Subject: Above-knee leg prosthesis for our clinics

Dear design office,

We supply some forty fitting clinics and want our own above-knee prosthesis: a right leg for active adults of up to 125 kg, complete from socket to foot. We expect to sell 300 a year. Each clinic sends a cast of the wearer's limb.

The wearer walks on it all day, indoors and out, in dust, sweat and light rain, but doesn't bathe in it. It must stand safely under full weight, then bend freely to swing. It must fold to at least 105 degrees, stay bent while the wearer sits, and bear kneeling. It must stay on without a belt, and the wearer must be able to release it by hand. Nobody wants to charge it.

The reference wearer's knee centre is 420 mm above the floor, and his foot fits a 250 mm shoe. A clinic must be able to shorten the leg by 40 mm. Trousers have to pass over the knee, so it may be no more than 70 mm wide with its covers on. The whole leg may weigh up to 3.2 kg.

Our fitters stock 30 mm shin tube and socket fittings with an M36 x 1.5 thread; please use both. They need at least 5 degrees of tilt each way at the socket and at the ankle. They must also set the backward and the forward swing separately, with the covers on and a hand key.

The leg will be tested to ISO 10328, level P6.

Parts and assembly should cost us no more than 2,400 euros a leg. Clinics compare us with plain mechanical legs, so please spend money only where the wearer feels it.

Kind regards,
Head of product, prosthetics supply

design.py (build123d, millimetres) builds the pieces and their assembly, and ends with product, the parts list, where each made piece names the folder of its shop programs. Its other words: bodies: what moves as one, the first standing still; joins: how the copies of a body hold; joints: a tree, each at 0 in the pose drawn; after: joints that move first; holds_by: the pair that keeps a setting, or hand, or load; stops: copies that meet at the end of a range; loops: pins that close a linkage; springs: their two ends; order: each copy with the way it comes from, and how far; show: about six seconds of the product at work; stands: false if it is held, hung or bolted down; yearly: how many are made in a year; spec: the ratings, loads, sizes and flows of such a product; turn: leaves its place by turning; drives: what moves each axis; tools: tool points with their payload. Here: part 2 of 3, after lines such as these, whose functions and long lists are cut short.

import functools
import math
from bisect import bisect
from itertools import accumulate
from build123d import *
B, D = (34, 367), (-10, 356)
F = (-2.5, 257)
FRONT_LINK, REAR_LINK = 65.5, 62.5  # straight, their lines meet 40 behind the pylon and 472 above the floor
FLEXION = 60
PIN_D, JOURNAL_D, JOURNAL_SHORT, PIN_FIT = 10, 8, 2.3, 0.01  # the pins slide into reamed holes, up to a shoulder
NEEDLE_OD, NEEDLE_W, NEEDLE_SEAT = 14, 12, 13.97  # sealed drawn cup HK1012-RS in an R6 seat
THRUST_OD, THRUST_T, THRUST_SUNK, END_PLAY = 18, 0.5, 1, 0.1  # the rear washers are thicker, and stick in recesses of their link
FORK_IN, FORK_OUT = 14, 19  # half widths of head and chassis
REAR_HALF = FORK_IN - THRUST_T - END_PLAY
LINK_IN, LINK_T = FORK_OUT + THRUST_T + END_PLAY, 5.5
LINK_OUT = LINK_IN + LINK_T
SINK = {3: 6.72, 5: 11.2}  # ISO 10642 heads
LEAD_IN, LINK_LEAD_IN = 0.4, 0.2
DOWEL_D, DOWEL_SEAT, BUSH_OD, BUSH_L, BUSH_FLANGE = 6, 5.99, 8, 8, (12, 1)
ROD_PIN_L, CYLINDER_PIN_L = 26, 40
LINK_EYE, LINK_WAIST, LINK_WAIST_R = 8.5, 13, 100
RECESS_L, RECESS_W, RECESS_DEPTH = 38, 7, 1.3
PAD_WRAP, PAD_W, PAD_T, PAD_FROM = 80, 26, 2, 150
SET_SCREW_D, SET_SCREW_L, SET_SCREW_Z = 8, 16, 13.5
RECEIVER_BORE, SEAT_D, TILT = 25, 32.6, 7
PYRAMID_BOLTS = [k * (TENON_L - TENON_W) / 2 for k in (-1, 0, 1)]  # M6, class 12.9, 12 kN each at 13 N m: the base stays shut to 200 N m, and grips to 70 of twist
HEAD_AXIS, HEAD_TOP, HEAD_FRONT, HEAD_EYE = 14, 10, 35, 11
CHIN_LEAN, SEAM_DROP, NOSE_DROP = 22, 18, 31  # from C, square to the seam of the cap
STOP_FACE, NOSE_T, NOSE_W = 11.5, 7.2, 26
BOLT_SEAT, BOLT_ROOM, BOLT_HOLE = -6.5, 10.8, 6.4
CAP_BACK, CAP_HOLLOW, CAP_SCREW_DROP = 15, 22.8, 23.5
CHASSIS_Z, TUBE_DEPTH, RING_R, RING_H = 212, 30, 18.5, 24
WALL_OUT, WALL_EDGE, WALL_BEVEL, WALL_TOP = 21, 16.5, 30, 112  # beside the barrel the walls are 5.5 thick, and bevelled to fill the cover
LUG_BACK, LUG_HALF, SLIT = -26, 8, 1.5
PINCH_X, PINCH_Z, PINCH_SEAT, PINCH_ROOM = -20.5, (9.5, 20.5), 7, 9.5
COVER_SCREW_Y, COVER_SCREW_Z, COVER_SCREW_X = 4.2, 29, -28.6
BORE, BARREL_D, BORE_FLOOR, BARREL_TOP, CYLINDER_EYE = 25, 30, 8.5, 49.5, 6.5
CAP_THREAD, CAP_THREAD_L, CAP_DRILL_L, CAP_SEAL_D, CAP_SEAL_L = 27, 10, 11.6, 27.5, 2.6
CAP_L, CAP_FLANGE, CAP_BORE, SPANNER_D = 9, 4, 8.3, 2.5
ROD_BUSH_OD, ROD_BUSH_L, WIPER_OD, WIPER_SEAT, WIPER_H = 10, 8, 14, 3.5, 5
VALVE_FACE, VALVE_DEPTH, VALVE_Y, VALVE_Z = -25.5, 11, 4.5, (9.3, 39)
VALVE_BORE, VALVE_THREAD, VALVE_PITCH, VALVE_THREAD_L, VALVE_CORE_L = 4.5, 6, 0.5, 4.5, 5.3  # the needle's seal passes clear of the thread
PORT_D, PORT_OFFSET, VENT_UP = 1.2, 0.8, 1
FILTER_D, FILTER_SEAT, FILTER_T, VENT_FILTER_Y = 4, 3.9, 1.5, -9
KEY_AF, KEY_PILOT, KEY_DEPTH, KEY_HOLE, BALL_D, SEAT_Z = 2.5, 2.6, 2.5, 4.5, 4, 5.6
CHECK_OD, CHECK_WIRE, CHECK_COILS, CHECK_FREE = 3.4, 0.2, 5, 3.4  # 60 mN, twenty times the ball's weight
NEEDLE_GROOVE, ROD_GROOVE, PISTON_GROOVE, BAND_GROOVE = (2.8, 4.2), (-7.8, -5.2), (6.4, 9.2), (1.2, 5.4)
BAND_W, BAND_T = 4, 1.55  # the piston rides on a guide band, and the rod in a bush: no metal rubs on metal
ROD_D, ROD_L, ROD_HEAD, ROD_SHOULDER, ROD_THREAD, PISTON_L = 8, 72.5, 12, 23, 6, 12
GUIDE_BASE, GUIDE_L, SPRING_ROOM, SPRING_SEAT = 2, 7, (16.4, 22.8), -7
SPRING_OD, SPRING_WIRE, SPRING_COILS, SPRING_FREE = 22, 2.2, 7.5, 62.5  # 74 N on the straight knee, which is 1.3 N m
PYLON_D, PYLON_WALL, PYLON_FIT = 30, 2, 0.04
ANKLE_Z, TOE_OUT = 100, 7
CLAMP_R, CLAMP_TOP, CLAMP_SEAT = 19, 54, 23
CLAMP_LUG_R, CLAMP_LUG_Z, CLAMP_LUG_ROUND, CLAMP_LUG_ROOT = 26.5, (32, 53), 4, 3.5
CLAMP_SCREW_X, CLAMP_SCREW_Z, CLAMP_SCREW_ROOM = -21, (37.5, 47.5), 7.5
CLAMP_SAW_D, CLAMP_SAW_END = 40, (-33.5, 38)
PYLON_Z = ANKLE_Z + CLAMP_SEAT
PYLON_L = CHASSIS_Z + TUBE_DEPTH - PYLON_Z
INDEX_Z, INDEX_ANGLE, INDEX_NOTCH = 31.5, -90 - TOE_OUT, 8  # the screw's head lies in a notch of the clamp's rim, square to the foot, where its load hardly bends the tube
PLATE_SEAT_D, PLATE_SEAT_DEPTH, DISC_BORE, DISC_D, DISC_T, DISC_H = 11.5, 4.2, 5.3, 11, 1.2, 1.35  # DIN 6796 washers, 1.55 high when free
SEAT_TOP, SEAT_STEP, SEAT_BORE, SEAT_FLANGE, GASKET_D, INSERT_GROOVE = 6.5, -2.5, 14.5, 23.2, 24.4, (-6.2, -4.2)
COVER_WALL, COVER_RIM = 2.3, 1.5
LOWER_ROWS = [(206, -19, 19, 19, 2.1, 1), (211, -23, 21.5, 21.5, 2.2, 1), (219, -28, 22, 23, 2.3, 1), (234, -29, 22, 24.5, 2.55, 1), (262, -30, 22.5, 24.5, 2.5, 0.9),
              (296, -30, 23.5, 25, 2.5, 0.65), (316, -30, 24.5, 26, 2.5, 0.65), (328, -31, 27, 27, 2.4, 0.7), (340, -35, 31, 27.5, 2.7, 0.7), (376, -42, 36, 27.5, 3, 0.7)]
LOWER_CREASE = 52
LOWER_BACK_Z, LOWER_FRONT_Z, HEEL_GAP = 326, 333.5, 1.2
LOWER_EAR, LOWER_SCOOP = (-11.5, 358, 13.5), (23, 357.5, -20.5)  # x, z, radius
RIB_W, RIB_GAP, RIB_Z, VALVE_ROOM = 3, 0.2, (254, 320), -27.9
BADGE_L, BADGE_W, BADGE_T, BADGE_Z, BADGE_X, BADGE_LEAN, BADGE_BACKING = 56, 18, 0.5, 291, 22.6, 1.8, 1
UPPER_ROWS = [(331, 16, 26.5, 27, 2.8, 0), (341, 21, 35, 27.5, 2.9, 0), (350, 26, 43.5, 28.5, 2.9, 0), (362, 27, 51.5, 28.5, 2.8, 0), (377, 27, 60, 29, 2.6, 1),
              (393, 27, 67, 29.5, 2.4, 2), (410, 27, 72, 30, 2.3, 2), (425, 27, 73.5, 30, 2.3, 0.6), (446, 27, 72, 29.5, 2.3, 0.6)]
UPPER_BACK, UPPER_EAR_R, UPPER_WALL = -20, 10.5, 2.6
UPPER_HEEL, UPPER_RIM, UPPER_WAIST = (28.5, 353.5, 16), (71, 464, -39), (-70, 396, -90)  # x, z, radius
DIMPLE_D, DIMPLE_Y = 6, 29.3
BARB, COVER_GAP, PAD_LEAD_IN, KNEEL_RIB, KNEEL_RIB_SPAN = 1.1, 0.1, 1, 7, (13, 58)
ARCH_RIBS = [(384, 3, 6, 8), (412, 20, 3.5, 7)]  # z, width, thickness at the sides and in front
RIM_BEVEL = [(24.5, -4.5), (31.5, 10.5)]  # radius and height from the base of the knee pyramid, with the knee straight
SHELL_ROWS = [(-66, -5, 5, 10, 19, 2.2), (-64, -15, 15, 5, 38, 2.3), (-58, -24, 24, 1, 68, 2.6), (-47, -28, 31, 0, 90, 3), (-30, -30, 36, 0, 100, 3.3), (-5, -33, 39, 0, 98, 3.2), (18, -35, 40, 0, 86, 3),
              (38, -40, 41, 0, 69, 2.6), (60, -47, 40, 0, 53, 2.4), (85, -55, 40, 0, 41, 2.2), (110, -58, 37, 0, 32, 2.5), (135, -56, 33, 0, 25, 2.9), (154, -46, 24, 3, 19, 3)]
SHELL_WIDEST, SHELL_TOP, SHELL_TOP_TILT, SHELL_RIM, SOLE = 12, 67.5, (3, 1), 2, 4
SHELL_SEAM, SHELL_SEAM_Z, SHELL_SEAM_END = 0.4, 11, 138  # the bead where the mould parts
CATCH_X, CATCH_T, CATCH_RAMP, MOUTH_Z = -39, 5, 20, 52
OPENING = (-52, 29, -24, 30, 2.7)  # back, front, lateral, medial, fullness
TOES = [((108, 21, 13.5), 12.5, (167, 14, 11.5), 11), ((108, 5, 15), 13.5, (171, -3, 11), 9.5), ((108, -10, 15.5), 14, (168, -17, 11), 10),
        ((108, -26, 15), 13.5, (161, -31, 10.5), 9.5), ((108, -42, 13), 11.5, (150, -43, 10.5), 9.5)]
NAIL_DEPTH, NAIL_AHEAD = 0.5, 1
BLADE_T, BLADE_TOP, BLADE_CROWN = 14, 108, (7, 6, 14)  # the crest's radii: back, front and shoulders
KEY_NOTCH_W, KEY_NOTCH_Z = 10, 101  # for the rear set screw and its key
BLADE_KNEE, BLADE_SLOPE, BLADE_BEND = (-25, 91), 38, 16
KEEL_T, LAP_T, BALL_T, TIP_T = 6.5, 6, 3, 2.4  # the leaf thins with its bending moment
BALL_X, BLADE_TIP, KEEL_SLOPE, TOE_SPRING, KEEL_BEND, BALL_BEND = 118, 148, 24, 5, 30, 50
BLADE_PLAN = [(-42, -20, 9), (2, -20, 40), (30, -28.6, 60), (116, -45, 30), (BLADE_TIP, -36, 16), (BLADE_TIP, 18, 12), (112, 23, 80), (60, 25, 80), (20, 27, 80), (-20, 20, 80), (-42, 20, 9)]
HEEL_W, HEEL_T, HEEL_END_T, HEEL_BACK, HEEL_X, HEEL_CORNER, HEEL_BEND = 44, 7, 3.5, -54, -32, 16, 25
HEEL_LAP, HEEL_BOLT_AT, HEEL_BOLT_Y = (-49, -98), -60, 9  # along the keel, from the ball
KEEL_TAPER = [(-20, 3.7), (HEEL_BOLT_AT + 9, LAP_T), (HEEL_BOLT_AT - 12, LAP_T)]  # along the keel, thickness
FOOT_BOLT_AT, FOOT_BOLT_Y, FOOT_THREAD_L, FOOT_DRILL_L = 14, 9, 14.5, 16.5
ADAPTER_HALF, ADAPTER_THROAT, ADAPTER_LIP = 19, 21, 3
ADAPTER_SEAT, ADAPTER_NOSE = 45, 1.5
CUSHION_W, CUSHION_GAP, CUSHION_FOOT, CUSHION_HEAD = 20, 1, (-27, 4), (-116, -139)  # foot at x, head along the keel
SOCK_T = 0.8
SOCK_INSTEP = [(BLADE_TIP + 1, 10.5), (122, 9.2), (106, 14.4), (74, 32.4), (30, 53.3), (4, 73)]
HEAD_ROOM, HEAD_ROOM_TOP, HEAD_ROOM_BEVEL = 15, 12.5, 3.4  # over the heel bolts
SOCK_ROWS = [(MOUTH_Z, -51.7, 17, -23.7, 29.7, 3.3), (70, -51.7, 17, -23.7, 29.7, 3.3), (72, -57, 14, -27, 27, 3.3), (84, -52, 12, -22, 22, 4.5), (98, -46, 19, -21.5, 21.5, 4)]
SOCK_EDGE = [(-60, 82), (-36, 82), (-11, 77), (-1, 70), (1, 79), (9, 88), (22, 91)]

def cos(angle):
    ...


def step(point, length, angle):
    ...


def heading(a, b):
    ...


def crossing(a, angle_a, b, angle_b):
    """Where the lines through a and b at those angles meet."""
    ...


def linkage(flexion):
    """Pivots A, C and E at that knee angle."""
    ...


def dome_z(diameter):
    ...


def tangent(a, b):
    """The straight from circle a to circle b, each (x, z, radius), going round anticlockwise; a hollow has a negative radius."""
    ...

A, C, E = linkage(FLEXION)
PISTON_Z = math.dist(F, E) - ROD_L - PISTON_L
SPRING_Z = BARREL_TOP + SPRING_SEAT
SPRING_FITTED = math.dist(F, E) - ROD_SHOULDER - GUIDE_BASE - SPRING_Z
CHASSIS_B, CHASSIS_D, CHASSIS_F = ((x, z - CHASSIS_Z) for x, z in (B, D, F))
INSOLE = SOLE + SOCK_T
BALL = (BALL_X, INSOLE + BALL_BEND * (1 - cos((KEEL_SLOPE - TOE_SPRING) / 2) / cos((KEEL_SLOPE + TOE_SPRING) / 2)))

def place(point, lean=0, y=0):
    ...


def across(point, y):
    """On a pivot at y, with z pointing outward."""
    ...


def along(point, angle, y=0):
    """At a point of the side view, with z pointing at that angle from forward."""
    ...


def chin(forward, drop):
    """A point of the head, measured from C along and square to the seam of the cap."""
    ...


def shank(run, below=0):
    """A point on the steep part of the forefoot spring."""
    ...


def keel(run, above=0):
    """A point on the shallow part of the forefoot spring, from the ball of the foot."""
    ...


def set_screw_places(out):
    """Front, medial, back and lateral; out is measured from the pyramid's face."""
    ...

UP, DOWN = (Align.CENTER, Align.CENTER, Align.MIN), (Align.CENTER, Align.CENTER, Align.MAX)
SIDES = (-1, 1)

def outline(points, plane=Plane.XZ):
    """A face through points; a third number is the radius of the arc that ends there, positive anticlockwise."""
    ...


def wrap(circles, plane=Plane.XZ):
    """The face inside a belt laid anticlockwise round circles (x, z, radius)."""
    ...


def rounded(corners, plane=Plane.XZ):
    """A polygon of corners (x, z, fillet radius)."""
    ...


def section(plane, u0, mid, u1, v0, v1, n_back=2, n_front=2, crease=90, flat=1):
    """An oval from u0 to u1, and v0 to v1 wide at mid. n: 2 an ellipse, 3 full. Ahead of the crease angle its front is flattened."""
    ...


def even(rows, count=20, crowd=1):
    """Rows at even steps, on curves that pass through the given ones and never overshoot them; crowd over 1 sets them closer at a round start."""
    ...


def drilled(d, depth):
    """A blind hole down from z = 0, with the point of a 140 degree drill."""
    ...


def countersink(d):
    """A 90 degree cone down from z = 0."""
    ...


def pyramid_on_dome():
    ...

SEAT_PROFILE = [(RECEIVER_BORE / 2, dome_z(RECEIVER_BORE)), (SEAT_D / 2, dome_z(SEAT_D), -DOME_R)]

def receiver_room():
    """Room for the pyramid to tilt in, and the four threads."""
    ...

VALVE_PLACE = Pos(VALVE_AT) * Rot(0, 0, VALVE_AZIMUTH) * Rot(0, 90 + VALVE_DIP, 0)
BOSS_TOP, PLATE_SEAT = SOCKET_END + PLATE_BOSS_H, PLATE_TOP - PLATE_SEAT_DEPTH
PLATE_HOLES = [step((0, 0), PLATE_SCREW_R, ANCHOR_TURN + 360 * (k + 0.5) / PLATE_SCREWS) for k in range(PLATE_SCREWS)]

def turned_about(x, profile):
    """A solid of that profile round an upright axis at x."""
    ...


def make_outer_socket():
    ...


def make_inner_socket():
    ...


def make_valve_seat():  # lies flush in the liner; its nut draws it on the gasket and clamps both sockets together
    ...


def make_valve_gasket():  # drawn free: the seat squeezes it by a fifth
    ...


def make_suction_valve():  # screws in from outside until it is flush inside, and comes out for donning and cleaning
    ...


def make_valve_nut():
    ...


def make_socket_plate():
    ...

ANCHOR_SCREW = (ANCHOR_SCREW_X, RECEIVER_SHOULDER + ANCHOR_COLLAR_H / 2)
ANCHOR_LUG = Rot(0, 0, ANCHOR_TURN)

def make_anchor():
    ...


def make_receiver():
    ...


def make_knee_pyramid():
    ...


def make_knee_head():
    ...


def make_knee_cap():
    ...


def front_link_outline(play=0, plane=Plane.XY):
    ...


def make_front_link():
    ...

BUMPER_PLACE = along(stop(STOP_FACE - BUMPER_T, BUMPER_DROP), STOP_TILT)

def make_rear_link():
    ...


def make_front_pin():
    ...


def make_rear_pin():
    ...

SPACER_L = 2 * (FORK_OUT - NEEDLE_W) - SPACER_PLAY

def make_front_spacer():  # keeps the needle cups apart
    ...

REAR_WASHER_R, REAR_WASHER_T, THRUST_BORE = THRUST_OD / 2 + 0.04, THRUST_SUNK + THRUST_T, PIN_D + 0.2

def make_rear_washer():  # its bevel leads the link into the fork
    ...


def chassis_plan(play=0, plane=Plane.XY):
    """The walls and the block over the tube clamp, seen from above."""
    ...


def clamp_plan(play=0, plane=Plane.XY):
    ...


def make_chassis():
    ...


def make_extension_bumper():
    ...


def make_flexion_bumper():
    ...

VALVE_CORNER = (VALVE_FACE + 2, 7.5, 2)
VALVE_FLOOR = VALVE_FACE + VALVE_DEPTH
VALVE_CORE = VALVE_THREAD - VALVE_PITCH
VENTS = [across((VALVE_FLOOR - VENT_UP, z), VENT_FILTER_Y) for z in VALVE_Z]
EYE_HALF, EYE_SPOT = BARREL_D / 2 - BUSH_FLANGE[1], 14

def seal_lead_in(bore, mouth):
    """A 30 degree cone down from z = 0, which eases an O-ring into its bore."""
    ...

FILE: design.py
def make_cylinder():
    r, scoop = BARREL_D / 2, 6.5
    back = VALVE_FACE - 1
    with BuildPart() as cylinder:
        extrude(wrap([(0, 0, r), VALVE_CORNER, (VALVE_CORNER[0], -VALVE_CORNER[1], VALVE_CORNER[2])], Plane.XY.offset(BARREL_TOP)), -BARREL_TOP - 2 * CYLINDER_EYE)
        extrude(wrap([(0, 0, CYLINDER_EYE), (r + 1, BORE_FLOOR - 2, 0), (r + 1, BARREL_TOP + 1, 0), (-r + 1, BARREL_TOP + 1, 0), (back, VALVE_Z[1] + 5, 0), (back, VALVE_Z[1] - 5, 0),
                      (-r - scoop, VALVE_Z[1] - 5 - scoop, -scoop), (-r - scoop, VALVE_Z[0] + 5 + scoop, -scoop), (back, VALVE_Z[0] + 5, 0), (back, VALVE_Z[0] - 5, 0)]),
                r + 1, both=True, mode=Mode.INTERSECT)
        with Locations((0, 0, BARREL_TOP)):
            for d, depth in ((BORE, BARREL_TOP - BORE_FLOOR), (CAP_THREAD - 1, CAP_DRILL_L), (CAP_THREAD, CAP_THREAD_L), (CAP_SEAL_D, CAP_SEAL_L)):
                Cylinder(d / 2, depth, align=DOWN, mode=Mode.SUBTRACT)
            add(seal_lead_in(CAP_SEAL_D, CAP_SEAL_D + 2 * LEAD_IN), mode=Mode.SUBTRACT)
        with Locations((0, 0, BARREL_TOP - CAP_DRILL_L)):
            add(seal_lead_in(BORE, BORE + 2 * LEAD_IN), mode=Mode.SUBTRACT)
        with Locations(*(across((0, 0), side * EYE_HALF) for side in SIDES)):
            Cylinder(BUSH_OD / 2, EYE_HALF, align=DOWN, mode=Mode.SUBTRACT)
            Cylinder(EYE_SPOT / 2, r, align=UP, mode=Mode.SUBTRACT)
            add(countersink(BUSH_OD + 2 * LEAD_IN), mode=Mode.SUBTRACT)
        for z in VALVE_Z:
            with Locations(*(along((VALVE_FACE, z), 180, side * VALVE_Y) for side in SIDES)):
                for d, depth in ((VALVE_BORE, VALVE_DEPTH), (VALVE_CORE, VALVE_CORE_L), (VALVE_THREAD, VALVE_THREAD_L)):
                    Cylinder(d / 2, depth, align=DOWN, mode=Mode.SUBTRACT)
                with Locations((0, 0, -VALVE_CORE_L)):
                    add(seal_lead_in(VALVE_BORE, VALVE_BORE + 2 * LEAD_IN), mode=Mode.SUBTRACT)
            with Locations(*(along((VALVE_FLOOR, z), 180, y) for y in (-VALVE_Y, VALVE_Y - PORT_OFFSET))):  # the ball can't close its offset port
                Cylinder(PORT_D / 2, 6, align=DOWN, mode=Mode.SUBTRACT)
            with Locations(across((VALVE_FLOOR - VENT_UP, z), -VALVE_Y)):
                Cylinder(PORT_D / 2, r, align=UP, mode=Mode.SUBTRACT)
        with Locations(*VENTS):
            Cylinder(FILTER_SEAT / 2, r, align=UP, mode=Mode.SUBTRACT)
    return cylinder.part


CAP_GROOVE_R, CAP_GROOVE_W, ROD_GROOVE_R, ROD_R = 12.55, 2.4, 5.68, (ROD_D - 0.03) / 2
CAP_PROFILE = [(CAP_THREAD / 2 - 0.8, -CAP_L), (CAP_THREAD / 2, 0.8 - CAP_L), (CAP_THREAD / 2, -CAP_GROOVE_W), (CAP_GROOVE_R, -CAP_GROOVE_W), (CAP_GROOVE_R, 0),
               (BARREL_D / 2, 0), (BARREL_D / 2, CAP_FLANGE - 0.5), (BARREL_D / 2 - 0.5, CAP_FLANGE)]
CAP_TOP = CAP_FLANGE + WIPER_SEAT
CAP_NECK = [(SPRING_ROOM[0] / 2, CAP_FLANGE), (SPRING_ROOM[0] / 2, CAP_TOP)]
CAP_SEATS = [(WIPER_OD / 2 + LINK_LEAD_IN, CAP_TOP), (WIPER_OD / 2, CAP_TOP - LINK_LEAD_IN), (WIPER_OD / 2, CAP_FLANGE), (ROD_BUSH_OD / 2 + LEAD_IN, CAP_FLANGE), (ROD_BUSH_OD / 2, CAP_FLANGE - LEAD_IN),
             (ROD_BUSH_OD / 2, CAP_FLANGE - ROD_BUSH_L), (CAP_BORE / 2, CAP_FLANGE - ROD_BUSH_L)]


def make_cylinder_cap():
    with BuildPart() as cap:
        revolve(outline([(CAP_BORE / 2, -CAP_L), *CAP_PROFILE, *CAP_NECK, *CAP_SEATS]), Axis.Z)
        with Locations((0, 0, ROD_GROOVE[0])):
            Cylinder(ROD_GROOVE_R, ROD_GROOVE[1] - ROD_GROOVE[0], align=UP, mode=Mode.SUBTRACT)
        with Locations((0, 0, SPRING_SEAT)):
            add(ring(*SPRING_ROOM, CAP_FLANGE - SPRING_SEAT), mode=Mode.SUBTRACT)
        with Locations(*(across((0, CAP_FLANGE / 2), side * BARREL_D / 2) for side in SIDES)):  # for a hook spanner
            Cylinder(SPANNER_D / 2, (BARREL_D - SPRING_OD) / 2, align=DOWN, mode=Mode.SUBTRACT)
    return cap.part


PISTON_R, PISTON_GROOVE_R, BAND_GROOVE_R = BORE / 2 - 0.2, 10.8, BORE / 2 - BAND_T - 0.02  # the sliding seals are squeezed by 15%
PISTON_GROOVES = [(PISTON_GROOVE_R, PISTON_GROOVE), (BAND_GROOVE_R, BAND_GROOVE)]
PISTON_PROFILE = [(PISTON_R - 0.5, 0), (PISTON_R, 0.5), (PISTON_R, PISTON_L - 0.5), (PISTON_R - 0.5, PISTON_L)]


def groove(radius, span):
    return outline([(radius, span[0]), (radius + 5, span[0]), (radius + 5, span[1]), (radius, span[1])])


def make_piston():
    with BuildPart() as piston:
        revolve(outline([(ROD_THREAD / 2, 0), *PISTON_PROFILE, (ROD_THREAD / 2, PISTON_L)]), Axis.Z)
        for radius, span in PISTON_GROOVES:
            revolve(groove(radius, span), Axis.Z, mode=Mode.SUBTRACT)
    return piston.part


ROD_END, ROD_RELIEF_R, ROD_RELIEF = 0.5 - ROD_L - PISTON_L, 2.3, (-ROD_L - 2, -ROD_L)
ROD_PROFILE = [(ROD_THREAD / 2 - 0.8, ROD_END), (ROD_THREAD / 2, ROD_END + 0.8), (ROD_THREAD / 2, -ROD_L), (ROD_R - 0.3, -ROD_L), (ROD_R, 1 - ROD_L), (ROD_R, -ROD_SHOULDER),
               (ROD_HEAD / 2, -ROD_SHOULDER), (ROD_HEAD / 2, ROD_HEAD / 2 - 2), (ROD_HEAD / 2 - 2, ROD_HEAD / 2)]


def make_piston_rod():
    with BuildPart() as rod:
        revolve(outline([(0, ROD_END), *ROD_PROFILE, (0, ROD_HEAD / 2)]), Axis.Z)
        revolve(groove(ROD_RELIEF_R, ROD_RELIEF), Axis.Z, mode=Mode.SUBTRACT)
        with Locations(*(across((0, 0), side * BUSH_L / 2) for side in SIDES)):
            Box(2 * ROD_HEAD, 2 * ROD_SHOULDER + 2, ROD_HEAD, align=UP, mode=Mode.SUBTRACT)
        with Locations(across((0, 0), -BUSH_L / 2)):
            CounterSinkHole(BUSH_OD / 2, BUSH_OD / 2 + LINK_LEAD_IN, counter_sink_angle=90)
    return rod.part


GUIDE_R = SPRING_OD / 2 - SPRING_WIRE - 0.3
GUIDE_PROFILE = [(SPRING_OD / 2, 0), (SPRING_OD / 2, GUIDE_BASE), (GUIDE_R, GUIDE_BASE), (GUIDE_R, GUIDE_L - 2), (GUIDE_R - 1, GUIDE_L)]


def make_spring_guide():  # lies against the rod's shoulder
    with BuildPart() as guide:
        revolve(outline([(ROD_D / 2, 0), *GUIDE_PROFILE, (ROD_D / 2, GUIDE_L)]), Axis.Z)
    return guide.part


def make_assist_spring():
    return ring(SPRING_OD - 2 * SPRING_WIRE, SPRING_OD, SPRING_FITTED)


STEM_R, NEEDLE_GROOVE_R = VALVE_BORE / 2 - 0.08, 1.45
VALVE_HEAD = [(VALVE_CORE / 2 - 0.1, 6.9), (VALVE_THREAD / 2, 7.2), (VALVE_THREAD / 2, VALVE_DEPTH)]
NEEDLE_TIP, NEEDLE_ROOT = (0.5, -1.5), (0.68, 1.5)  # drawn a third of a turn open: 0.037 mm2
NEEDLE_LIFT = NEEDLE_TIP[1] + (NEEDLE_ROOT[1] - NEEDLE_TIP[1]) * (PORT_D / 2 - NEEDLE_TIP[0]) / (NEEDLE_ROOT[0] - NEEDLE_TIP[0])
NEEDLE_PROFILE = [NEEDLE_TIP, NEEDLE_ROOT, (STEM_R, 2.2), (STEM_R, 6.4), *VALVE_HEAD]
VALVE_SEAT_PROFILE = [(VALVE_HEAD[0][0], SEAT_Z), *VALVE_HEAD]
BALL_Z = SEAT_Z - math.sqrt(BALL_D**2 - KEY_PILOT**2) / 2
CHECK_FITTED = BALL_Z - math.sqrt(BALL_D**2 - (CHECK_OD - 2 * CHECK_WIRE) ** 2) / 2


def make_check_spring():
    return ring(CHECK_OD - 2 * CHECK_WIRE, CHECK_OD, CHECK_FITTED)


def key_socket(z, across_flats=KEY_AF):
    with BuildSketch(Plane.XY.offset(z)) as hexagon:
        RegularPolygon(across_flats / 2, 6, major_radius=False)
    return hexagon.sketch


def make_valve_needle():
    with BuildPart() as needle:
        revolve(outline([(0, NEEDLE_PROFILE[0][1]), *NEEDLE_PROFILE, (0, VALVE_DEPTH)]), Axis.Z)
        revolve(groove(NEEDLE_GROOVE_R, NEEDLE_GROOVE), Axis.Z, mode=Mode.SUBTRACT)
        extrude(key_socket(VALVE_DEPTH), -KEY_DEPTH, mode=Mode.SUBTRACT)
        with Locations((0, 0, VALVE_DEPTH)):
            add(drilled(KEY_PILOT, KEY_DEPTH + 1), mode=Mode.SUBTRACT)
    return needle.part


def make_check_seat():
    bore = KEY_PILOT / 2
    with BuildPart() as seat:
        revolve(outline([(bore, SEAT_Z), *VALVE_SEAT_PROFILE, (bore, VALVE_DEPTH)]), Axis.Z)
        extrude(key_socket(VALVE_DEPTH - FILTER_T), -KEY_DEPTH, mode=Mode.SUBTRACT)
        with Locations((0, 0, VALVE_DEPTH)):
            Cylinder(FILTER_SEAT / 2, FILTER_T, align=DOWN, mode=Mode.SUBTRACT)
    return seat.part


# ---- Covers

BADGE_PLACE = along((BADGE_X, BADGE_Z - CHASSIS_Z), -BADGE_LEAN)


def trimmed(skin, side_view):
    """A cover's outside, cut to its side view and rounded along that rim."""
    bottom = skin.vertices().sort_by(Axis.Z)[0].Z
    with BuildPart() as cover:
        add(skin)
        extrude(wrap(side_view), 40, both=True, mode=Mode.INTERSECT)
        cuts = [face for face in cover.faces() if face.geom_type != GeomType.BSPLINE and face.center().Z > bottom + 1]
        fillet([edge for edge in cover.edges() if sum(edge in face.edges() for face in cuts) == 1], COVER_RIM)
    return cover.part


def lower_skin(wall):
    rows = [(LOWER_ROWS[0][0] + wall, *LOWER_ROWS[0][1:]), (LOWER_ROWS[1][0] + wall / 3, *LOWER_ROWS[1][1:]), *LOWER_ROWS[2:]]
    with BuildPart() as skin:
        loft([section(Plane.XY.offset(z - CHASSIS_Z), back + wall, (back + front) / 2, front - wall, wall - half, half - wall, n, n, LOWER_CREASE, flat)
              for z, back, front, half, n, flat in even(rows, 30)])
    return skin.part

def make_lower_cover():
    side_view = [(x, z - CHASSIS_Z, r) for x, z, r in [(-50, CHASSIS_Z - 10, 0), (50, CHASSIS_Z - 10, 0), (50, LOWER_FRONT_Z - 3, 0), (30, LOWER_FRONT_Z, 0), LOWER_SCOOP, LOWER_EAR,
                                                       (-29, LOWER_BACK_Z + 6, -6), (-50, LOWER_BACK_Z, 0)]]
    with BuildPart() as room:
        add(lower_skin(COVER_WALL))
        with Locations(*(across((F[0], sum(RIB_Z) / 2 - CHASSIS_Z), side * (WALL_OUT + RIB_GAP)) for side in SIDES)):  # ribs that centre it and shut in the cylinder pin
            Box(RIB_W, RIB_Z[1] - RIB_Z[0], 10, align=UP, mode=Mode.SUBTRACT)
        with Locations(along((LUG_BACK, COVER_SCREW_Z), 180)):  # seat for its screws
            Box(10, 2 * LUG_HALF, 5, align=UP, mode=Mode.SUBTRACT)
        with Locations(BADGE_PLACE * Pos(0, 0, -BADGE_BACKING)):
            Box(BADGE_L + 4, BADGE_W + 4, 5, align=UP, mode=Mode.SUBTRACT)
    with BuildPart() as cover:
        add(trimmed(lower_skin(0), side_view))
        add(room.part, mode=Mode.SUBTRACT)
        extrude(Pos(RIB_GAP, 0, 6) * clamp_plan(RIB_GAP), RING_H, mode=Mode.SUBTRACT)
        extrude(outline([(0, 0), (0, 6.5), (LUG_BACK, 6.5), (-RING_R - 1, 0)]), LUG_HALF + 5, both=True, mode=Mode.SUBTRACT)
        extrude(Pos(RIB_GAP, 0, RING_H - 1) * chassis_plan(RIB_GAP), 110, mode=Mode.SUBTRACT)
        with BuildSketch(Plane((VALVE_ROOM, 0, CHASSIS_F[1]))):  # way for the cylinder's valve blocks
            RectangleRounded(10, 2 * sum(VALVE_CORNER[1:]) + 2, VALVE_CORNER[2] + 1, align=(Align.MIN, Align.CENTER))
        extrude(amount=90, mode=Mode.SUBTRACT)
        Cylinder(RING_R + 0.5, 110, align=UP, mode=Mode.SUBTRACT)
        Cylinder(PYLON_D / 2 + 0.4, 20, mode=Mode.SUBTRACT)
        with Locations(*(across((PINCH_X, z), -PINCH_SEAT) for z in PINCH_Z)):
            Cylinder(PINCH_ROOM / 2, FORK_OUT, align=UP, mode=Mode.SUBTRACT)
        with Locations(*(along((COVER_SCREW_X, COVER_SCREW_Z), 180, side * COVER_SCREW_Y) for side in SIDES)):
            Cylinder(3.4 / 2, 10, mode=Mode.SUBTRACT)
            Cylinder(SINK[3] / 2, 3, align=UP, mode=Mode.SUBTRACT)
            add(countersink(SINK[3]), mode=Mode.SUBTRACT)
        with Locations(*(place(CHASSIS_F, heading(F, E) - 90) * along((VALVE_FACE + 5, z), 180, -VALVE_Y) for z in VALVE_Z)):  # they pass the key, but not the needles
            Cylinder(KEY_HOLE / 2, 20, align=UP, mode=Mode.SUBTRACT)
        with BuildSketch(Plane(BADGE_PLACE)):
            Ellipse(BADGE_L / 2 + 0.3, BADGE_W / 2 + 0.3)
        extrude(amount=10, mode=Mode.SUBTRACT)
    return cover.part


def make_badge():
    with BuildPart() as badge:
        with BuildSketch():
            Ellipse(BADGE_L / 2, BADGE_W / 2)
        extrude(amount=BADGE_T)
    return badge.part


def upper_skin(wall=0, front_wall=0, lowest=0):
    rows = even(UPPER_ROWS)
    slopes = [heading((a[0], a[2]), (b[0], b[2])) for a, b in zip(rows, rows[1:])]
    with BuildPart() as skin:
        loft([section(Plane((-B[0], 0, z - B[1])), UPPER_BACK + wall, mid, front - (front_wall and front_wall + more) / cos(slope), wall - half, half - wall, 3, n)
              for (z, mid, front, half, n, more), slope in zip(rows, [*slopes, slopes[-1]]) if z > lowest])
    return skin.part


def link_places(origin):
    """Both front links, each with its outer face up."""
    return [place(origin, heading(B, A) - 90) * Rot(0, 0, turn) * across((0, 0), -LINK_IN) for turn in (0, 180)]


def make_upper_cover():
    ear = (A[0] - B[0], A[1] - B[1])
    chin_z = LOWER_FRONT_Z + HEEL_GAP
    side_view = [(x - B[0], z - B[1], r) for x, z, r in [UPPER_HEEL, (31, chin_z, 0), (87, chin_z, 0), (87, 424, 0), UPPER_RIM, (A[0] - 1.5, A[1] - 0.5, UPPER_EAR_R), UPPER_WAIST]]
    with BuildPart() as pad:
        Box(LINK_WAIST - 2, RECESS_L + 2, 5, align=UP)
        chamfer(pad.edges().filter_by(Axis.Y).group_by(Axis.Z)[0], PAD_LEAD_IN)
    with BuildPart() as room:
        add(upper_skin(UPPER_WALL, UPPER_WALL))
        for z, width, *walls in ARCH_RIBS:  # ribs round the arch, the broad one where the wearer kneels
            with Locations((LINK_WAIST / 2 + ear[0] * (z - B[1]) / ear[1], 0, z - B[1])):
                Box(60, 70, width, align=(Align.MIN, Align.CENTER, Align.CENTER), mode=Mode.SUBTRACT)
            add(upper_skin(*walls, lowest=z - width / 2 - 10))
        for link, back in zip(link_places((0, 0)), SIDES):  # pads beside the links, and ribs ahead of them that take a kneeling load
            with Locations(link * Pos(-back * (LINK_WAIST / 2 + 2), sum(KNEEL_RIB_SPAN) / 2, 1)):
                Box(KNEEL_RIB, KNEEL_RIB_SPAN[1] - KNEEL_RIB_SPAN[0], 2 * LINK_T, align=UP, mode=Mode.SUBTRACT)
            with Locations(link * Pos(0, FRONT_LINK / 2, LINK_T + COVER_GAP)):
                add(pad.part, mode=Mode.SUBTRACT)
    with BuildPart() as cover:
        add(trimmed(upper_skin(), side_view))
        add(room.part, mode=Mode.SUBTRACT)
        for link, back in zip(link_places((0, 0)), SIDES):
            extrude(front_link_outline(COVER_GAP, Plane(link)), LINK_T + COVER_GAP, mode=Mode.SUBTRACT)
            with BuildPart(mode=Mode.PRIVATE) as barb:  # ramped toward the back, where the link enters
                with BuildSketch():
                    SlotOverall(RECESS_L - 2 * COVER_GAP, RECESS_W - 2 * COVER_GAP, rotation=90)
                extrude(amount=-BARB - COVER_GAP)
                extrude(outline([(back * RECESS_W / 2, 0), (back * RECESS_W / 2, -2), (-back * RECESS_W / 2, -2)]), RECESS_L, both=True, mode=Mode.SUBTRACT)
            add(link * Pos(0, FRONT_LINK / 2, LINK_T + COVER_GAP) * barb.part)
        with Locations(place(ear, heading(B, A) - heading(B, linkage(0)[0])) * Pos(0, 0, HEAD_TOP)):  # the rim's inner edge clears the fully tilted receiver at toe-off
            add(turned_about(HEAD_AXIS, RIM_BEVEL), mode=Mode.SUBTRACT)
        with Locations(*(across(ear, side * DIMPLE_Y) for side in SIDES)):
            Cylinder(DIMPLE_D / 2, 3, align=UP, mode=Mode.SUBTRACT)
    return cover.part


# ---- Pylon and tube clamp adapter

def make_pylon():
    with BuildPart() as pylon:
        Cylinder((PYLON_D - PYLON_FIT) / 2, PYLON_L, align=UP)
        chamfer(pylon.edges().filter_by(GeomType.CIRCLE), 0.5)
        Hole(PYLON_D / 2 - PYLON_WALL)
        with Locations(along((0, INDEX_Z), 0)):
            Cylinder(4 / 2, PYLON_D, align=UP, mode=Mode.SUBTRACT)
    return pylon.part


CLAMP_BULGE = [(SEAT_D / 2, dome_z(SEAT_D)), (21, 3.4), (20.6, 22.5, 22), (CLAMP_R, 28, -11)]
CLAMP_COLLAR = [(CLAMP_R, CLAMP_LUG_Z[0]), (CLAMP_LUG_R - CLAMP_LUG_ROUND, CLAMP_LUG_Z[0]), (CLAMP_LUG_R, CLAMP_LUG_Z[0] + CLAMP_LUG_ROUND, CLAMP_LUG_ROUND),
                (CLAMP_LUG_R, CLAMP_LUG_Z[1] - CLAMP_LUG_ROUND), (CLAMP_LUG_R - CLAMP_LUG_ROUND, CLAMP_LUG_Z[1], CLAMP_LUG_ROUND), (CLAMP_R, CLAMP_LUG_Z[1]), (CLAMP_R - 1, CLAMP_TOP)]
CLAMP_BORE = [(PYLON_D / 2 + 0.5, CLAMP_TOP), (PYLON_D / 2, CLAMP_TOP - 0.5), (PYLON_D / 2, CLAMP_SEAT), (RECEIVER_BORE / 2, CLAMP_SEAT)]
INDEX_PLACE = Rot(0, 0, INDEX_ANGLE + TOE_OUT) * along((0, CLAMP_SEAT + INDEX_Z), 0)


def make_tube_clamp():
    with BuildPart() as clamp:
        revolve(outline([*SEAT_PROFILE, *CLAMP_BULGE[1:], *CLAMP_COLLAR, *CLAMP_BORE]), Axis.Z)
        with BuildSketch(Plane.XY.offset(CLAMP_LUG_Z[0] - 1)) as waste:  # of the collar only the lug stays
            Circle(CLAMP_LUG_R + 4)
            Circle(CLAMP_R, mode=Mode.SUBTRACT)
            Rectangle(2 * CLAMP_LUG_R, 2 * LUG_HALF, align=(Align.MAX, Align.CENTER), mode=Mode.SUBTRACT)
            fillet(waste.vertices().sort_by_distance((-CLAMP_R, 0, 0))[:2], CLAMP_LUG_ROOT)
        extrude(amount=CLAMP_TOP, mode=Mode.SUBTRACT)
        extrude(wrap([(*CLAMP_SAW_END, CLAMP_SAW_D / 2), (CLAMP_SAW_END[0], 2 * CLAMP_TOP, CLAMP_SAW_D / 2)]), SLIT / 2, both=True, mode=Mode.SUBTRACT)
        with Locations(*(across((CLAMP_SCREW_X, z), LUG_HALF) for z in CLAMP_SCREW_Z)):
            Cylinder(CLAMP_SCREW_ROOM / 2, LUG_HALF, align=UP, mode=Mode.SUBTRACT)
            Cylinder(4.5 / 2, LUG_HALF, align=DOWN, mode=Mode.SUBTRACT)
            Hole(4 / 2)
        with Locations(INDEX_PLACE):
            Cylinder(INDEX_NOTCH / 2, CLAMP_LUG_R, align=UP, mode=Mode.SUBTRACT)
        add(receiver_room(), mode=Mode.SUBTRACT)
    return clamp.part


# ---- Foot

def adapter_saddle():
    top, back = ANKLE_Z, BLADE_KNEE[0]
    bend = BLADE_BEND * math.tan(math.radians(90 - BLADE_SLOPE) / 2)
    side_view = [(back, top), (back, BLADE_KNEE[1] + bend), (*shank(bend), BLADE_BEND), shank(ADAPTER_SEAT), (*shank(ADAPTER_SEAT + ADAPTER_NOSE, -ADAPTER_NOSE), ADAPTER_NOSE),
                 shank(ADAPTER_SEAT + ADAPTER_NOSE, -2 * ADAPTER_NOSE), (ADAPTER_HALF + 1, top - ADAPTER_LIP, -ADAPTER_THROAT), (ADAPTER_HALF + 1, top)]
    with BuildPart() as saddle:
        extrude(Pos(0, 0, -top) * outline(side_view), ADAPTER_HALF, both=True)
        extrude(wrap([(0, 0, ADAPTER_HALF), (back - 1, ADAPTER_HALF, 0), (back - 1, -ADAPTER_HALF, 0)], Plane.XY), -top, mode=Mode.INTERSECT)
    return saddle.part


def make_foot_adapter():
    with BuildPart() as adapter:
        add(adapter_saddle())
        add(pyramid_on_dome())
        with Locations(*(Pos(0, 0, -ANKLE_Z) * along(shank(FOOT_BOLT_AT), 270 - BLADE_SLOPE, side * FOOT_BOLT_Y) for side in SIDES)):
            Cylinder(8 / 2, FOOT_THREAD_L, align=DOWN, mode=Mode.SUBTRACT)
            add(drilled(6.8, FOOT_DRILL_L), mode=Mode.SUBTRACT)
    return adapter.part


BLADE_HOLES = [(shank(FOOT_BOLT_AT), BLADE_SLOPE, FOOT_BOLT_Y, 9), (keel(HEEL_BOLT_AT, LAP_T), KEEL_SLOPE, HEEL_BOLT_Y, 6.6)]
TOE_END = step(BALL, BLADE_TIP - BALL_X + 3, TOE_SPRING)
# Each leaf's underside lies on the form. Bends and taper are moulded, so the rovings of both faces run unbroken from end to end. Corners are (x, z, radius).
BLADE_FORM = [(BLADE_KNEE[0] - BLADE_T, BLADE_TOP + 2, 0), (*crossing((BLADE_KNEE[0] - BLADE_T, 0), 90, shank(0, BLADE_T), -BLADE_SLOPE), BLADE_BEND + BLADE_T),
              (*crossing(shank(0, BLADE_T), -BLADE_SLOPE, BALL, -KEEL_SLOPE), KEEL_BEND), (*BALL, BALL_BEND), (*TOE_END, 0)]
HEEL_FORM = [(HEEL_BACK, INSOLE, 0), (HEEL_X, INSOLE, HEEL_BEND), (*keel(HEEL_LAP[1], -HEEL_T), HEEL_BEND), (*keel(HEEL_LAP[0], -HEEL_T), 0)]
HEEL_ARCH = KEEL_SLOPE + heading(*HEEL_FORM[1:3])
HEEL_RISE = ((HEEL_X - 1.5, INSOLE + HEEL_END_T), keel(HEEL_LAP[1] - HEEL_T * math.tan(math.radians(HEEL_ARCH) / 2) + 0.5))


def forefoot_moulding():
    front, back = BLADE_KNEE[0], BLADE_FORM[0][0] + 0.5
    top_side = [(*step(TOE_END, TIP_T, 90 + TOE_SPRING), 0), (*crossing(keel(0, BALL_T), -KEEL_SLOPE, step(BALL, BALL_T, 90 + TOE_SPRING), TOE_SPRING), BALL_BEND - BALL_T),
                *((*keel(run, thickness), KEEL_BEND) for run, thickness in KEEL_TAPER),
                (*crossing(BLADE_KNEE, -BLADE_SLOPE, keel(0, KEEL_T), -KEEL_SLOPE), KEEL_BEND), (*BLADE_KNEE, BLADE_BEND), (front, BLADE_TOP, BLADE_CROWN[1]), (back, BLADE_TOP, 0)]
    with BuildPart() as moulding:
        extrude(rounded(BLADE_FORM + top_side), 50, both=True)
        extrude(rounded([(back, 0, 0), (TOE_END[0], 0, 0), (TOE_END[0], BLADE_TOP, 0), (back, BLADE_TOP, BLADE_CROWN[0])]), 50, both=True, mode=Mode.INTERSECT)
    return moulding.part


def make_forefoot_spring():
    front, shoulder = BLADE_KNEE[0], BLADE_CROWN[2]
    with BuildPart() as spring:
        add(forefoot_moulding())
        with BuildSketch(Plane.YZ.offset(front + 1)):  # the crest, seen from the front
            with Locations((0, BLADE_TOP - shoulder)):
                Rectangle(4 * shoulder, 2 * shoulder, align=(Align.CENTER, Align.MIN))
                SlotOverall(2 * BLADE_PLAN[-1][1] + 1, 2 * shoulder + 0.4, mode=Mode.SUBTRACT)
            with Locations((0, KEY_NOTCH_Z + KEY_NOTCH_W)):
                SlotOverall(2 * KEY_NOTCH_W, KEY_NOTCH_W, rotation=90)
        extrude(amount=-2 * BLADE_T, mode=Mode.SUBTRACT)
        extrude(rounded(BLADE_PLAN, Plane.XY), BLADE_TOP + 1, mode=Mode.INTERSECT)
        for point, slope, y, d in BLADE_HOLES:
            with Locations(*(along(point, 90 - slope, side * y) for side in SIDES)):
                Cylinder(d / 2, BLADE_T, align=DOWN, mode=Mode.SUBTRACT)
    return spring.part


def heel_moulding():
    top_side = [(*keel(HEEL_LAP[0]), 0), (*HEEL_RISE[1], HEEL_BEND + HEEL_T), (*HEEL_RISE[0], HEEL_BEND - HEEL_T), (HEEL_BACK, INSOLE + HEEL_END_T, 1.5)]
    with BuildPart() as moulding:
        extrude(rounded(HEEL_FORM + top_side), HEEL_W, both=True)
    return moulding.part


def make_heel_spring():
    with BuildPart() as spring:
        add(heel_moulding())
        with BuildSketch():
            with Locations((HEEL_BACK, 0)):
                RectangleRounded(BALL_X - HEEL_BACK, HEEL_W, HEEL_CORNER, align=(Align.MIN, Align.CENTER))
        extrude(amount=BLADE_TOP, mode=Mode.INTERSECT)
        with Locations(*(along(keel(HEEL_BOLT_AT, -HEEL_T), 270 - KEEL_SLOPE, side * HEEL_BOLT_Y) for side in SIDES)):
            Hole(6.6 / 2, HEEL_T)
    return spring.part


def make_heel_cushion():
    corners = [*((*crossing(HEEL_RISE[0], heading(*HEEL_RISE), (x, 0), 90), 1) for x in CUSHION_FOOT), *((*keel(run), 1) for run in CUSHION_HEAD)]
    with BuildPart() as cushion:
        extrude(rounded(corners, Plane.XY), CUSHION_W)
    return cushion.part


CATCH_Z = INSOLE + HEEL_END_T + SOCK_T + 0.1
# The shell's pocket, which the sock lines: it closes round the toe and heel ends, and a ledge with a ramp above it hooks over the heel spring
POCKET_TOE = (BALL_X + 8, SOLE)
POCKET_SIDE = [(HEEL_BACK - 1, SOLE), POCKET_TOE, crossing(POCKET_TOE, TOE_SPRING - 1, SOCK_INSTEP[0], 90), *SOCK_INSTEP, (CATCH_X - 4, SOCK_INSTEP[-1][1]), (CATCH_X - 4, CATCH_Z + CATCH_T + CATCH_RAMP),
               (CATCH_X, CATCH_Z + CATCH_T), (CATCH_X, CATCH_Z), (HEEL_BACK - 1, CATCH_Z)]
POCKET_PLAN = [(HEEL_BACK, -HEEL_W / 2, HEEL_CORNER), (8.5, -HEEL_W / 2, 40), *BLADE_PLAN[2:-2], (-8, HEEL_W / 2, 80), (HEEL_BACK, HEEL_W / 2, HEEL_CORNER)]


def foot_pocket(wall):
    with BuildPart() as head_room:
        with BuildSketch():
            SlotCenterToCenter(2 * HEEL_BOLT_Y, HEAD_ROOM - 2 * wall, rotation=90)
        extrude(amount=HEAD_ROOM_TOP - wall)
        chamfer(head_room.faces().sort_by(Axis.Z)[-1].edges(), HEAD_ROOM_BEVEL - wall / 2)
    with BuildPart() as pocket:
        extrude(offset(outline(POCKET_SIDE), -wall, kind=Kind.INTERSECTION, mode=Mode.PRIVATE) if wall else outline(POCKET_SIDE), 50, both=True)
        extrude(offset(rounded(POCKET_PLAN, Plane.XY), SOCK_T + 0.1 - wall, mode=Mode.PRIVATE), ANKLE_Z, mode=Mode.INTERSECT)
        add(along(keel(HEEL_BOLT_AT), 90 - KEEL_SLOPE) * head_room.part)
    return pocket.part


def sock_solid(wall):
    mid, n = (OPENING[0] + OPENING[1]) / 2, OPENING[4]
    rows = [(SOCK_ROWS[0][0] + wall, *SOCK_ROWS[0][1:]), *SOCK_ROWS[1:]]
    with BuildPart() as solid:
        loft([section(Plane.XY.offset(z), back + wall, mid, front - wall, y0 + wall, y1 - wall, n, full) for z, back, front, y0, y1, full in rows], ruled=True)
        add(foot_pocket(wall))
    return solid.part


def make_sock():
    with BuildPart() as sock:
        add(sock_solid(0))
        extrude(outline([*SOCK_EDGE, (SOCK_EDGE[-1][0], ANKLE_Z), (SOCK_EDGE[0][0], ANKLE_Z)]), 40, both=True, mode=Mode.SUBTRACT)
        add(sock_solid(SOCK_T), mode=Mode.SUBTRACT)
    return sock.part


def toe(root, root_r, tip, tip_r):
    length = math.dist(root, tip)
    start, end = tangent((0, 0, root_r), (0, length, tip_r))
    with BuildPart() as digit:
        revolve(outline([(0, start[1]), start, end, (0, length + tip_r, tip_r)]), Axis.Z)
    way = Vector(tip) - Vector(root)
    return Plane(root, x_dir=Vector(0, 1, 0).cross(way), z_dir=way) * digit.part


SHELL_PLANE = Plane.XY.offset(SHELL_TOP).rotated((*SHELL_TOP_TILT, 0))


def foot_section(x, lateral, medial, sole, instep, fullness):
    return section(Plane((x, 0, 0), x_dir=(0, 0, 1), z_dir=(-1, 0, 0)), sole, SHELL_WIDEST, instep, lateral, medial, 3.5, fullness)


@functools.cache
def foot_form():
    """The foot's outside, as one solid."""
    with BuildPart() as form:
        loft([foot_section(*row) for row in even(SHELL_ROWS, 26)])
        split(bisect_by=SHELL_PLANE, keep=Keep.BOTTOM)
        fillet(form.faces().sort_by(Axis.Z)[-1].edges(), SHELL_RIM)
        waistline = split(form.part, Plane.XY.offset(SHELL_SEAM_Z), Keep.BOTTOM, Mode.PRIVATE).faces().filter_by(Plane.XY)[0].outer_wire()
        marks = sorted((point for k in range(60) if (point := waistline @ (k / 60)).X < SHELL_SEAM_END), key=lambda point: heading(tuple(point), (0, 0)))
        seam = Edge.make_spline(marks)
        sweep(Face(Wire.make_circle(SHELL_SEAM, Plane(seam @ 0, x_dir=(seam % 0).cross(Vector(0, 0, -1)), z_dir=seam % 0))), seam)
        for root, root_r, tip, tip_r in TOES:
            with BuildPart(mode=Mode.PRIVATE) as nail:
                with BuildSketch(Plane(tip)):
                    with Locations((NAIL_AHEAD, 0)):
                        RectangleRounded(1.15 * tip_r, tip_r, 0.4 * tip_r)
                extrude(amount=2 * tip_r)
                add(toe(root, root_r - NAIL_DEPTH, tip, tip_r - NAIL_DEPTH), mode=Mode.SUBTRACT)
            add(toe(root, root_r, tip, tip_r) - nail.part)
    return form.part


def foot_last():
    """The room inside the shell: the springs' pocket and the ankle opening."""
    back, front, y0, y1, fullness = OPENING
    with BuildPart() as last:
        extrude(section(Plane.XY.offset(MOUTH_Z), back, (back + front) / 2, front, y0, y1, fullness, fullness), ANKLE_Z - MOUTH_Z)
        add(foot_pocket(0))
    return last.part


def make_foot_shell():
    with BuildPart() as shell:
        add(foot_form())
        add(foot_last(), mode=Mode.SUBTRACT)
    return shell.part


# ---- Standard parts

def ring(bore, outside, height):
    with BuildPart() as part:
        Cylinder(outside / 2, height, align=UP)
        Hole(bore / 2)
    return part.part


def dowel(d, length):  # ISO 2338
    with BuildPart() as part:
        Cylinder(d / 2, length, align=UP)
        chamfer(part.edges().filter_by(GeomType.CIRCLE), d / 10)
    return part.part


def make_eye_bush():
    with BuildPart() as bush:
        Cylinder(BUSH_FLANGE[0] / 2, BUSH_FLANGE[1], align=UP)
        Cylinder(BUSH_OD / 2, BUSH_L - BUSH_FLANGE[1], align=DOWN)
        Hole((DOWEL_D + 0.05) / 2)
    return bush.part


def make_plate_washer():  # DIN 6796, drawn as fitted
    with BuildPart() as washer:
        revolve(outline([(DISC_BORE / 2, DISC_H - DISC_T), (DISC_D / 2, 0), (DISC_D / 2, DISC_T), (DISC_BORE / 2, DISC_H)]), Axis.Z)
    return washer.part


def make_guide_band():
    with BuildPart() as band:
        add(ring(2 * BAND_GROOVE_R, 2 * (BAND_GROOVE_R + BAND_T), BAND_W))
        with Locations(place((0, BAND_W / 2), 45, BORE / 2)):  # scarf cut
            Box(1.5, 4 * BAND_T, 3 * BAND_W, mode=Mode.SUBTRACT)
    return band.part


def make_rod_wiper():
    with BuildPart() as wiper:
        revolve(outline([(ROD_D / 2 + 0.4, 0), (WIPER_OD / 2, 0), (WIPER_OD / 2, WIPER_SEAT), (ROD_D / 2 + 1.5, WIPER_SEAT), (ROD_D / 2 + 0.5, WIPER_H), (ROD_R, WIPER_H), (ROD_R, WIPER_H - 0.5),
                         (ROD_D / 2 + 0.4, WIPER_SEAT)]), Axis.Z)
    return wiper.part


def make_cap_insert():
    with BuildPart() as insert:
        Cylinder(4 / 2, 4, align=DOWN)
        Hole(3 / 2)
    return insert.part


def o_ring(bore, cord):
    with BuildPart() as part:
        Torus((bore + cord) / 2, cord / 2)
    return part.part


def screw(d, length, head, key):
    """head: its outline from the shank to the top."""
    top = head[-1][1]
    with BuildPart() as part:
        revolve(outline([(0, -length), (d / 2 - min(0.12 * d, 0.6), -length), (d / 2, min(0.12 * d, 0.6) - length), *head, (0, top)]), Axis.Z)
        extrude(key_socket(top, key), -0.6 * key, mode=Mode.SUBTRACT)
    return part.part


def cap_screw(d, length):  # ISO 4762
    head, key = {4: (7, 3), 5: (8.5, 4), 6: (10, 5)}[d]
    return screw(d, length, [(d / 2, 0), (head / 2, 0), (head / 2, 0.9 * d), (head / 2 - 0.08 * d, d)], key)


def button_screw(d, length):  # ISO 7380
    head, key = {4: (7.6, 2.5), 5: (9.5, 3), 6: (10.5, 4), 8: (14, 5)}[d]
    return screw(d, length, [(d / 2, 0), (head / 2, 0), (head / 2, 0.08 * d), (0.4 * d, 0.55 * d, d)], key)


def sunk_screw(d, length):  # ISO 10642
    return screw(d, length, [(d / 2, (d - SINK[d]) / 2), (SINK[d] / 2, 0)], {3: 2, 5: 3}[d])


def make_heel_nut():  # ISO 7040 M6
    with BuildPart() as nut:
        extrude(key_socket(0, 10), 5.2)
        with Locations((0, 0, 5.2)):
            Cone(9.4 / 2, 8 / 2, 1.8, align=UP)
        Hole(6 / 2)
    return nut.part


# ---- Where the links stand

FOOT = Rot(0, 0, -TOE_OUT)
ANKLE = FOOT * Pos(0, 0, ANKLE_Z)
PYLON = Pos(0, 0, PYLON_Z) * Rot(0, 0, INDEX_ANGLE)
SHIN = Pos(0, 0, CHASSIS_Z)
REAR = place(D, heading(D, C) - 90)
HEAD = place(A, FLEXION)
SOCKET = HEAD * Pos(HEAD_AXIS, 0, HEAD_TOP)
DAMPER = place(F, heading(F, E) - 90)
NEEDLES, CHECKS = ([DAMPER * along((VALVE_FLOOR, z), 180, side * VALVE_Y) for z in VALVE_Z] for side in SIDES)
PAD = REAR * Rot(90, 0, 0) * Rot(0, 0, PAD_FROM)
LAP_TOP, LAP_UNDER = ([FOOT * along(keel(HEEL_BOLT_AT, above), angle - KEEL_SLOPE, side * HEEL_BOLT_Y) for side in SIDES] for above, angle in ((LAP_T, 90), (-HEEL_T, 270)))
WASHER_T = 1.6
PIVOTS = [(A, FORK_OUT), (B, FORK_OUT), (C, REAR_HALF - THRUST_SUNK), (D, REAR_HALF - THRUST_SUNK)]  # with the half width of what holds the bearings

if __name__ == "__main__":
    front_link, front_pin, rear_pin = make_front_link(), make_front_pin(), make_rear_pin()
    needle, check_seat, check_spring, needle_seal, ball = make_valve_needle(), make_check_seat(), make_check_spring(), o_ring(3, 1), Sphere(BALL_D / 2)
    bearing, thrust_washer, eye_bush = ring(PIN_D, NEEDLE_OD, NEEDLE_W), ring(THRUST_BORE, THRUST_OD, THRUST_T), make_eye_bush()
    front_spacer, rear_washer, air_filter, pyramid_bolt = make_front_spacer(), make_rear_washer(), Cylinder(FILTER_D / 2, FILTER_T, align=UP), cap_screw(6, 16)
    set_screw = screw(SET_SCREW_D, SET_SCREW_L, [(SET_SCREW_D / 2, 0)], 4)
    pivot_screw, cover_screw, heel_bolt, foot_bolt = sunk_screw(5, 12), sunk_screw(3, 8), button_screw(6, 25), button_screw(8, 25)
    pinch_screw, clamp_screw, plate_screw, plate_washer = cap_screw(5, 16), cap_screw(4, 16), button_screw(5, 12), make_plate_washer()
    foot_washer, heel_washer, heel_nut, cushion = ring(8.4, 16, WASHER_T), ring(6.4, 12, WASHER_T), make_heel_nut(), make_heel_cushion()

    assembly = Compound(children=[
        FOOT * make_foot_shell(),  # Foot shell-1
        FOOT * make_sock(),  # Sock-1

        FOOT * make_forefoot_spring(),  # Forefoot spring-1
        FOOT * make_heel_spring(),  # Heel spring-1
        *[FOOT * Pos(0, y, 0) * Rot(90, 0, 0) * cushion for y in (-CUSHION_GAP / 2, CUSHION_W + CUSHION_GAP / 2)],  # Heel cushion
        *[spot * Pos(0, 0, WASHER_T) * heel_bolt for spot in LAP_TOP],  # Heel bolt
        *[spot * heel_washer for spot in LAP_TOP + LAP_UNDER],  # Heel washer
        *[spot * Pos(0, 0, WASHER_T) * heel_nut for spot in LAP_UNDER],  # Heel nut
        ANKLE * make_foot_adapter(),  # Foot adapter-1
        *[FOOT * along(shank(FOOT_BOLT_AT, BLADE_T), 270 - BLADE_SLOPE, s * FOOT_BOLT_Y) * foot_washer for s in SIDES],  # Foot washer
        *[FOOT * along(shank(FOOT_BOLT_AT, BLADE_T + WASHER_T), 270 - BLADE_SLOPE, s * FOOT_BOLT_Y) * foot_bolt for s in SIDES],  # Foot bolt
        ANKLE * make_tube_clamp(),  # Tube clamp-1
        *[frame * spot * set_screw for frame in (ANKLE, SOCKET) for spot in set_screw_places(SET_SCREW_L)],  # Set screw
        *[ANKLE * across((CLAMP_SCREW_X, z), LUG_HALF) * clamp_screw for z in CLAMP_SCREW_Z],  # Clamp screw
        PYLON * make_pylon(),  # Pylon-1
        PYLON * along(((PYLON_D - PYLON_FIT) / 2, INDEX_Z), 0) * button_screw(4, 5),  # Index screw-1
        SHIN * make_chassis(),  # Chassis-1
        *[SHIN * across((PINCH_X, z), -PINCH_SEAT) * pinch_screw for z in PINCH_Z],  # Pinch screw
        SHIN * make_lower_cover(),  # Lower cover-1
        *[SHIN * along((COVER_SCREW_X, COVER_SCREW_Z), 180, s * COVER_SCREW_Y) * cover_screw for s in SIDES],  # Cover screw
        SHIN * BADGE_PLACE * make_badge(),  # Badge-1
        *[spot * front_link for spot in link_places(B)],  # Front link
        place(B) * make_upper_cover(),  # Upper cover-1
        REAR * make_rear_link(),  # Rear link-1
        REAR * BUMPER_PLACE * make_extension_bumper(),  # Extension bumper-1
        PAD * make_flexion_bumper(),  # Flexion bumper-1
        *[across(pivot, 0) * front_pin for pivot in (A, B)],  # Front pin
        *[across(pivot, 0) * rear_pin for pivot in (C, D)],  # Rear pin
        *[across(pivot, s * (half - NEEDLE_W)) * bearing for pivot, half in PIVOTS for s in SIDES],  # Needle bearing
        *[across(pivot, 0) * Pos(0, 0, -SPACER_L / 2) * front_spacer for pivot in (A, B)],  # Front spacer
        *[across(pivot, s * half) * thrust_washer for pivot, half in PIVOTS[:2] for s in SIDES],  # Thrust washer
        *[across(pivot, s * half) * rear_washer for pivot, half in PIVOTS[2:] for s in SIDES],  # Rear washer
        *[across(pivot, y) * pivot_screw for pivot, y in ((A, -LINK_OUT), (A, LINK_OUT), (B, -LINK_OUT), (B, LINK_OUT), (C, FORK_OUT), (D, FORK_OUT))],  # Pivot screw
        DAMPER * make_cylinder(),  # Cylinder-1
        DAMPER * Pos(0, 0, BARREL_TOP) * make_cylinder_cap(),  # Cylinder cap-1
        DAMPER * Pos(0, 0, BARREL_TOP - CAP_GROOVE_W / 2) * o_ring(25, 1.5),  # Cap seal-1
        DAMPER * Pos(0, 0, BARREL_TOP + sum(ROD_GROOVE) / 2) * o_ring(8, 2),  # Rod seal-1
        DAMPER * Pos(0, 0, BARREL_TOP + CAP_FLANGE - ROD_BUSH_L) * ring(ROD_D + 0.02, ROD_BUSH_OD, ROD_BUSH_L),  # Rod bush-1
        DAMPER * Pos(0, 0, BARREL_TOP + CAP_FLANGE) * make_rod_wiper(),  # Rod wiper-1
        DAMPER * Pos(0, 0, math.dist(F, E) - ROD_SHOULDER) * Rot(180, 0, 0) * make_spring_guide(),  # Spring guide-1
        DAMPER * Pos(0, 0, SPRING_Z) * make_assist_spring(),  # Assist spring-1
        DAMPER * Pos(0, 0, PISTON_Z) * make_piston(),  # Piston-1
        DAMPER * Pos(0, 0, PISTON_Z + sum(PISTON_GROOVE) / 2) * o_ring(21, 2),  # Piston seal-1
        DAMPER * Pos(0, 0, PISTON_Z + (sum(BAND_GROOVE) - BAND_W) / 2) * make_guide_band(),  # Guide band-1
        DAMPER * Pos(0, 0, math.dist(F, E)) * make_piston_rod(),  # Piston rod-1
        *[spot * needle for spot in NEEDLES],  # Valve needle
        *[spot * Pos(0, 0, sum(NEEDLE_GROOVE) / 2) * needle_seal for spot in NEEDLES],  # Needle seal
        *[spot * check_seat for spot in CHECKS],  # Check seat
        *[spot * Pos(0, 0, BALL_Z) * ball for spot in CHECKS],  # Check ball
        *[spot * check_spring for spot in CHECKS],  # Check spring
        *[spot * air_filter for spot in [*(seat * Pos(0, 0, VALVE_DEPTH - FILTER_T) for seat in CHECKS), *(DAMPER * vent for vent in VENTS)]],  # Air filter
        *[across(F, s * EYE_HALF) * eye_bush for s in SIDES],  # Eye bush
        across(E, 0) * Pos(0, 0, -BUSH_L / 2) * ring(DOWEL_D + 0.05, BUSH_OD, BUSH_L),  # Bush-1
        across(F, 0) * Pos(0, 0, -CYLINDER_PIN_L / 2) * dowel(DOWEL_D, CYLINDER_PIN_L),  # Cylinder pin-1
        across(E, 0) * Pos(0, 0, -ROD_PIN_L / 2) * dowel(DOWEL_D, ROD_PIN_L),  # Rod pin-1
        HEAD * make_knee_head(),  # Knee head-1
        HEAD * make_knee_cap(),  # Knee cap-1
        HEAD * along(chin(STOP_FACE + NOSE_T, CAP_SCREW_DROP), CHIN_LEAN + 180) * make_cap_insert(),  # Cap insert-1
        HEAD * along(chin(STOP_FACE, CAP_SCREW_DROP), CHIN_LEAN + 180) * sunk_screw(3, 12),  # Cap screw-1
        SOCKET * make_knee_pyramid(),  # Knee pyramid-1
        *[HEAD * Pos(HEAD_AXIS, y, BOLT_SEAT) * Rot(180, 0, 0) * pyramid_bolt for y in PYRAMID_BOLTS],  # Pyramid bolt
        SOCKET * make_receiver(),  # Receiver-1
        SOCKET * make_anchor(),  # Anchor-1
        SOCKET * ANCHOR_LUG * across(ANCHOR_SCREW, LUG_HALF) * clamp_screw,  # Clamp screw-3
        SOCKET * make_outer_socket(),  # Outer socket-1
        SOCKET * make_socket_plate(),  # Socket plate-1
        *[SOCKET * Pos(*hole, PLATE_SEAT) * plate_washer for hole in PLATE_HOLES],  # Plate washer
        *[SOCKET * Pos(*hole, PLATE_SEAT + DISC_H) * plate_screw for hole in PLATE_HOLES],  # Plate screw
        SOCKET * make_inner_socket(),  # Inner socket-1
        SOCKET * VALVE_PLACE * make_suction_valve(),  # Suction valve-1
        SOCKET * VALVE_PLACE * Pos(0, 0, sum(INSERT_GROOVE) / 2) * o_ring(12, 1.5),  # Valve seal-1
        SOCKET * VALVE_PLACE * make_valve_seat(),  # Valve seat-1
        SOCKET * VALVE_PLACE * make_valve_gasket(),  # Valve gasket-1
        SOCKET * VALVE_PLACE * make_valve_nut(),  # Valve nut-1
    ])


def copies(name, *numbers):
    return [f"{name}-{k}" for k in numbers or (1,)]


def single(*names):
    return [f"{name}-1" for name in names]
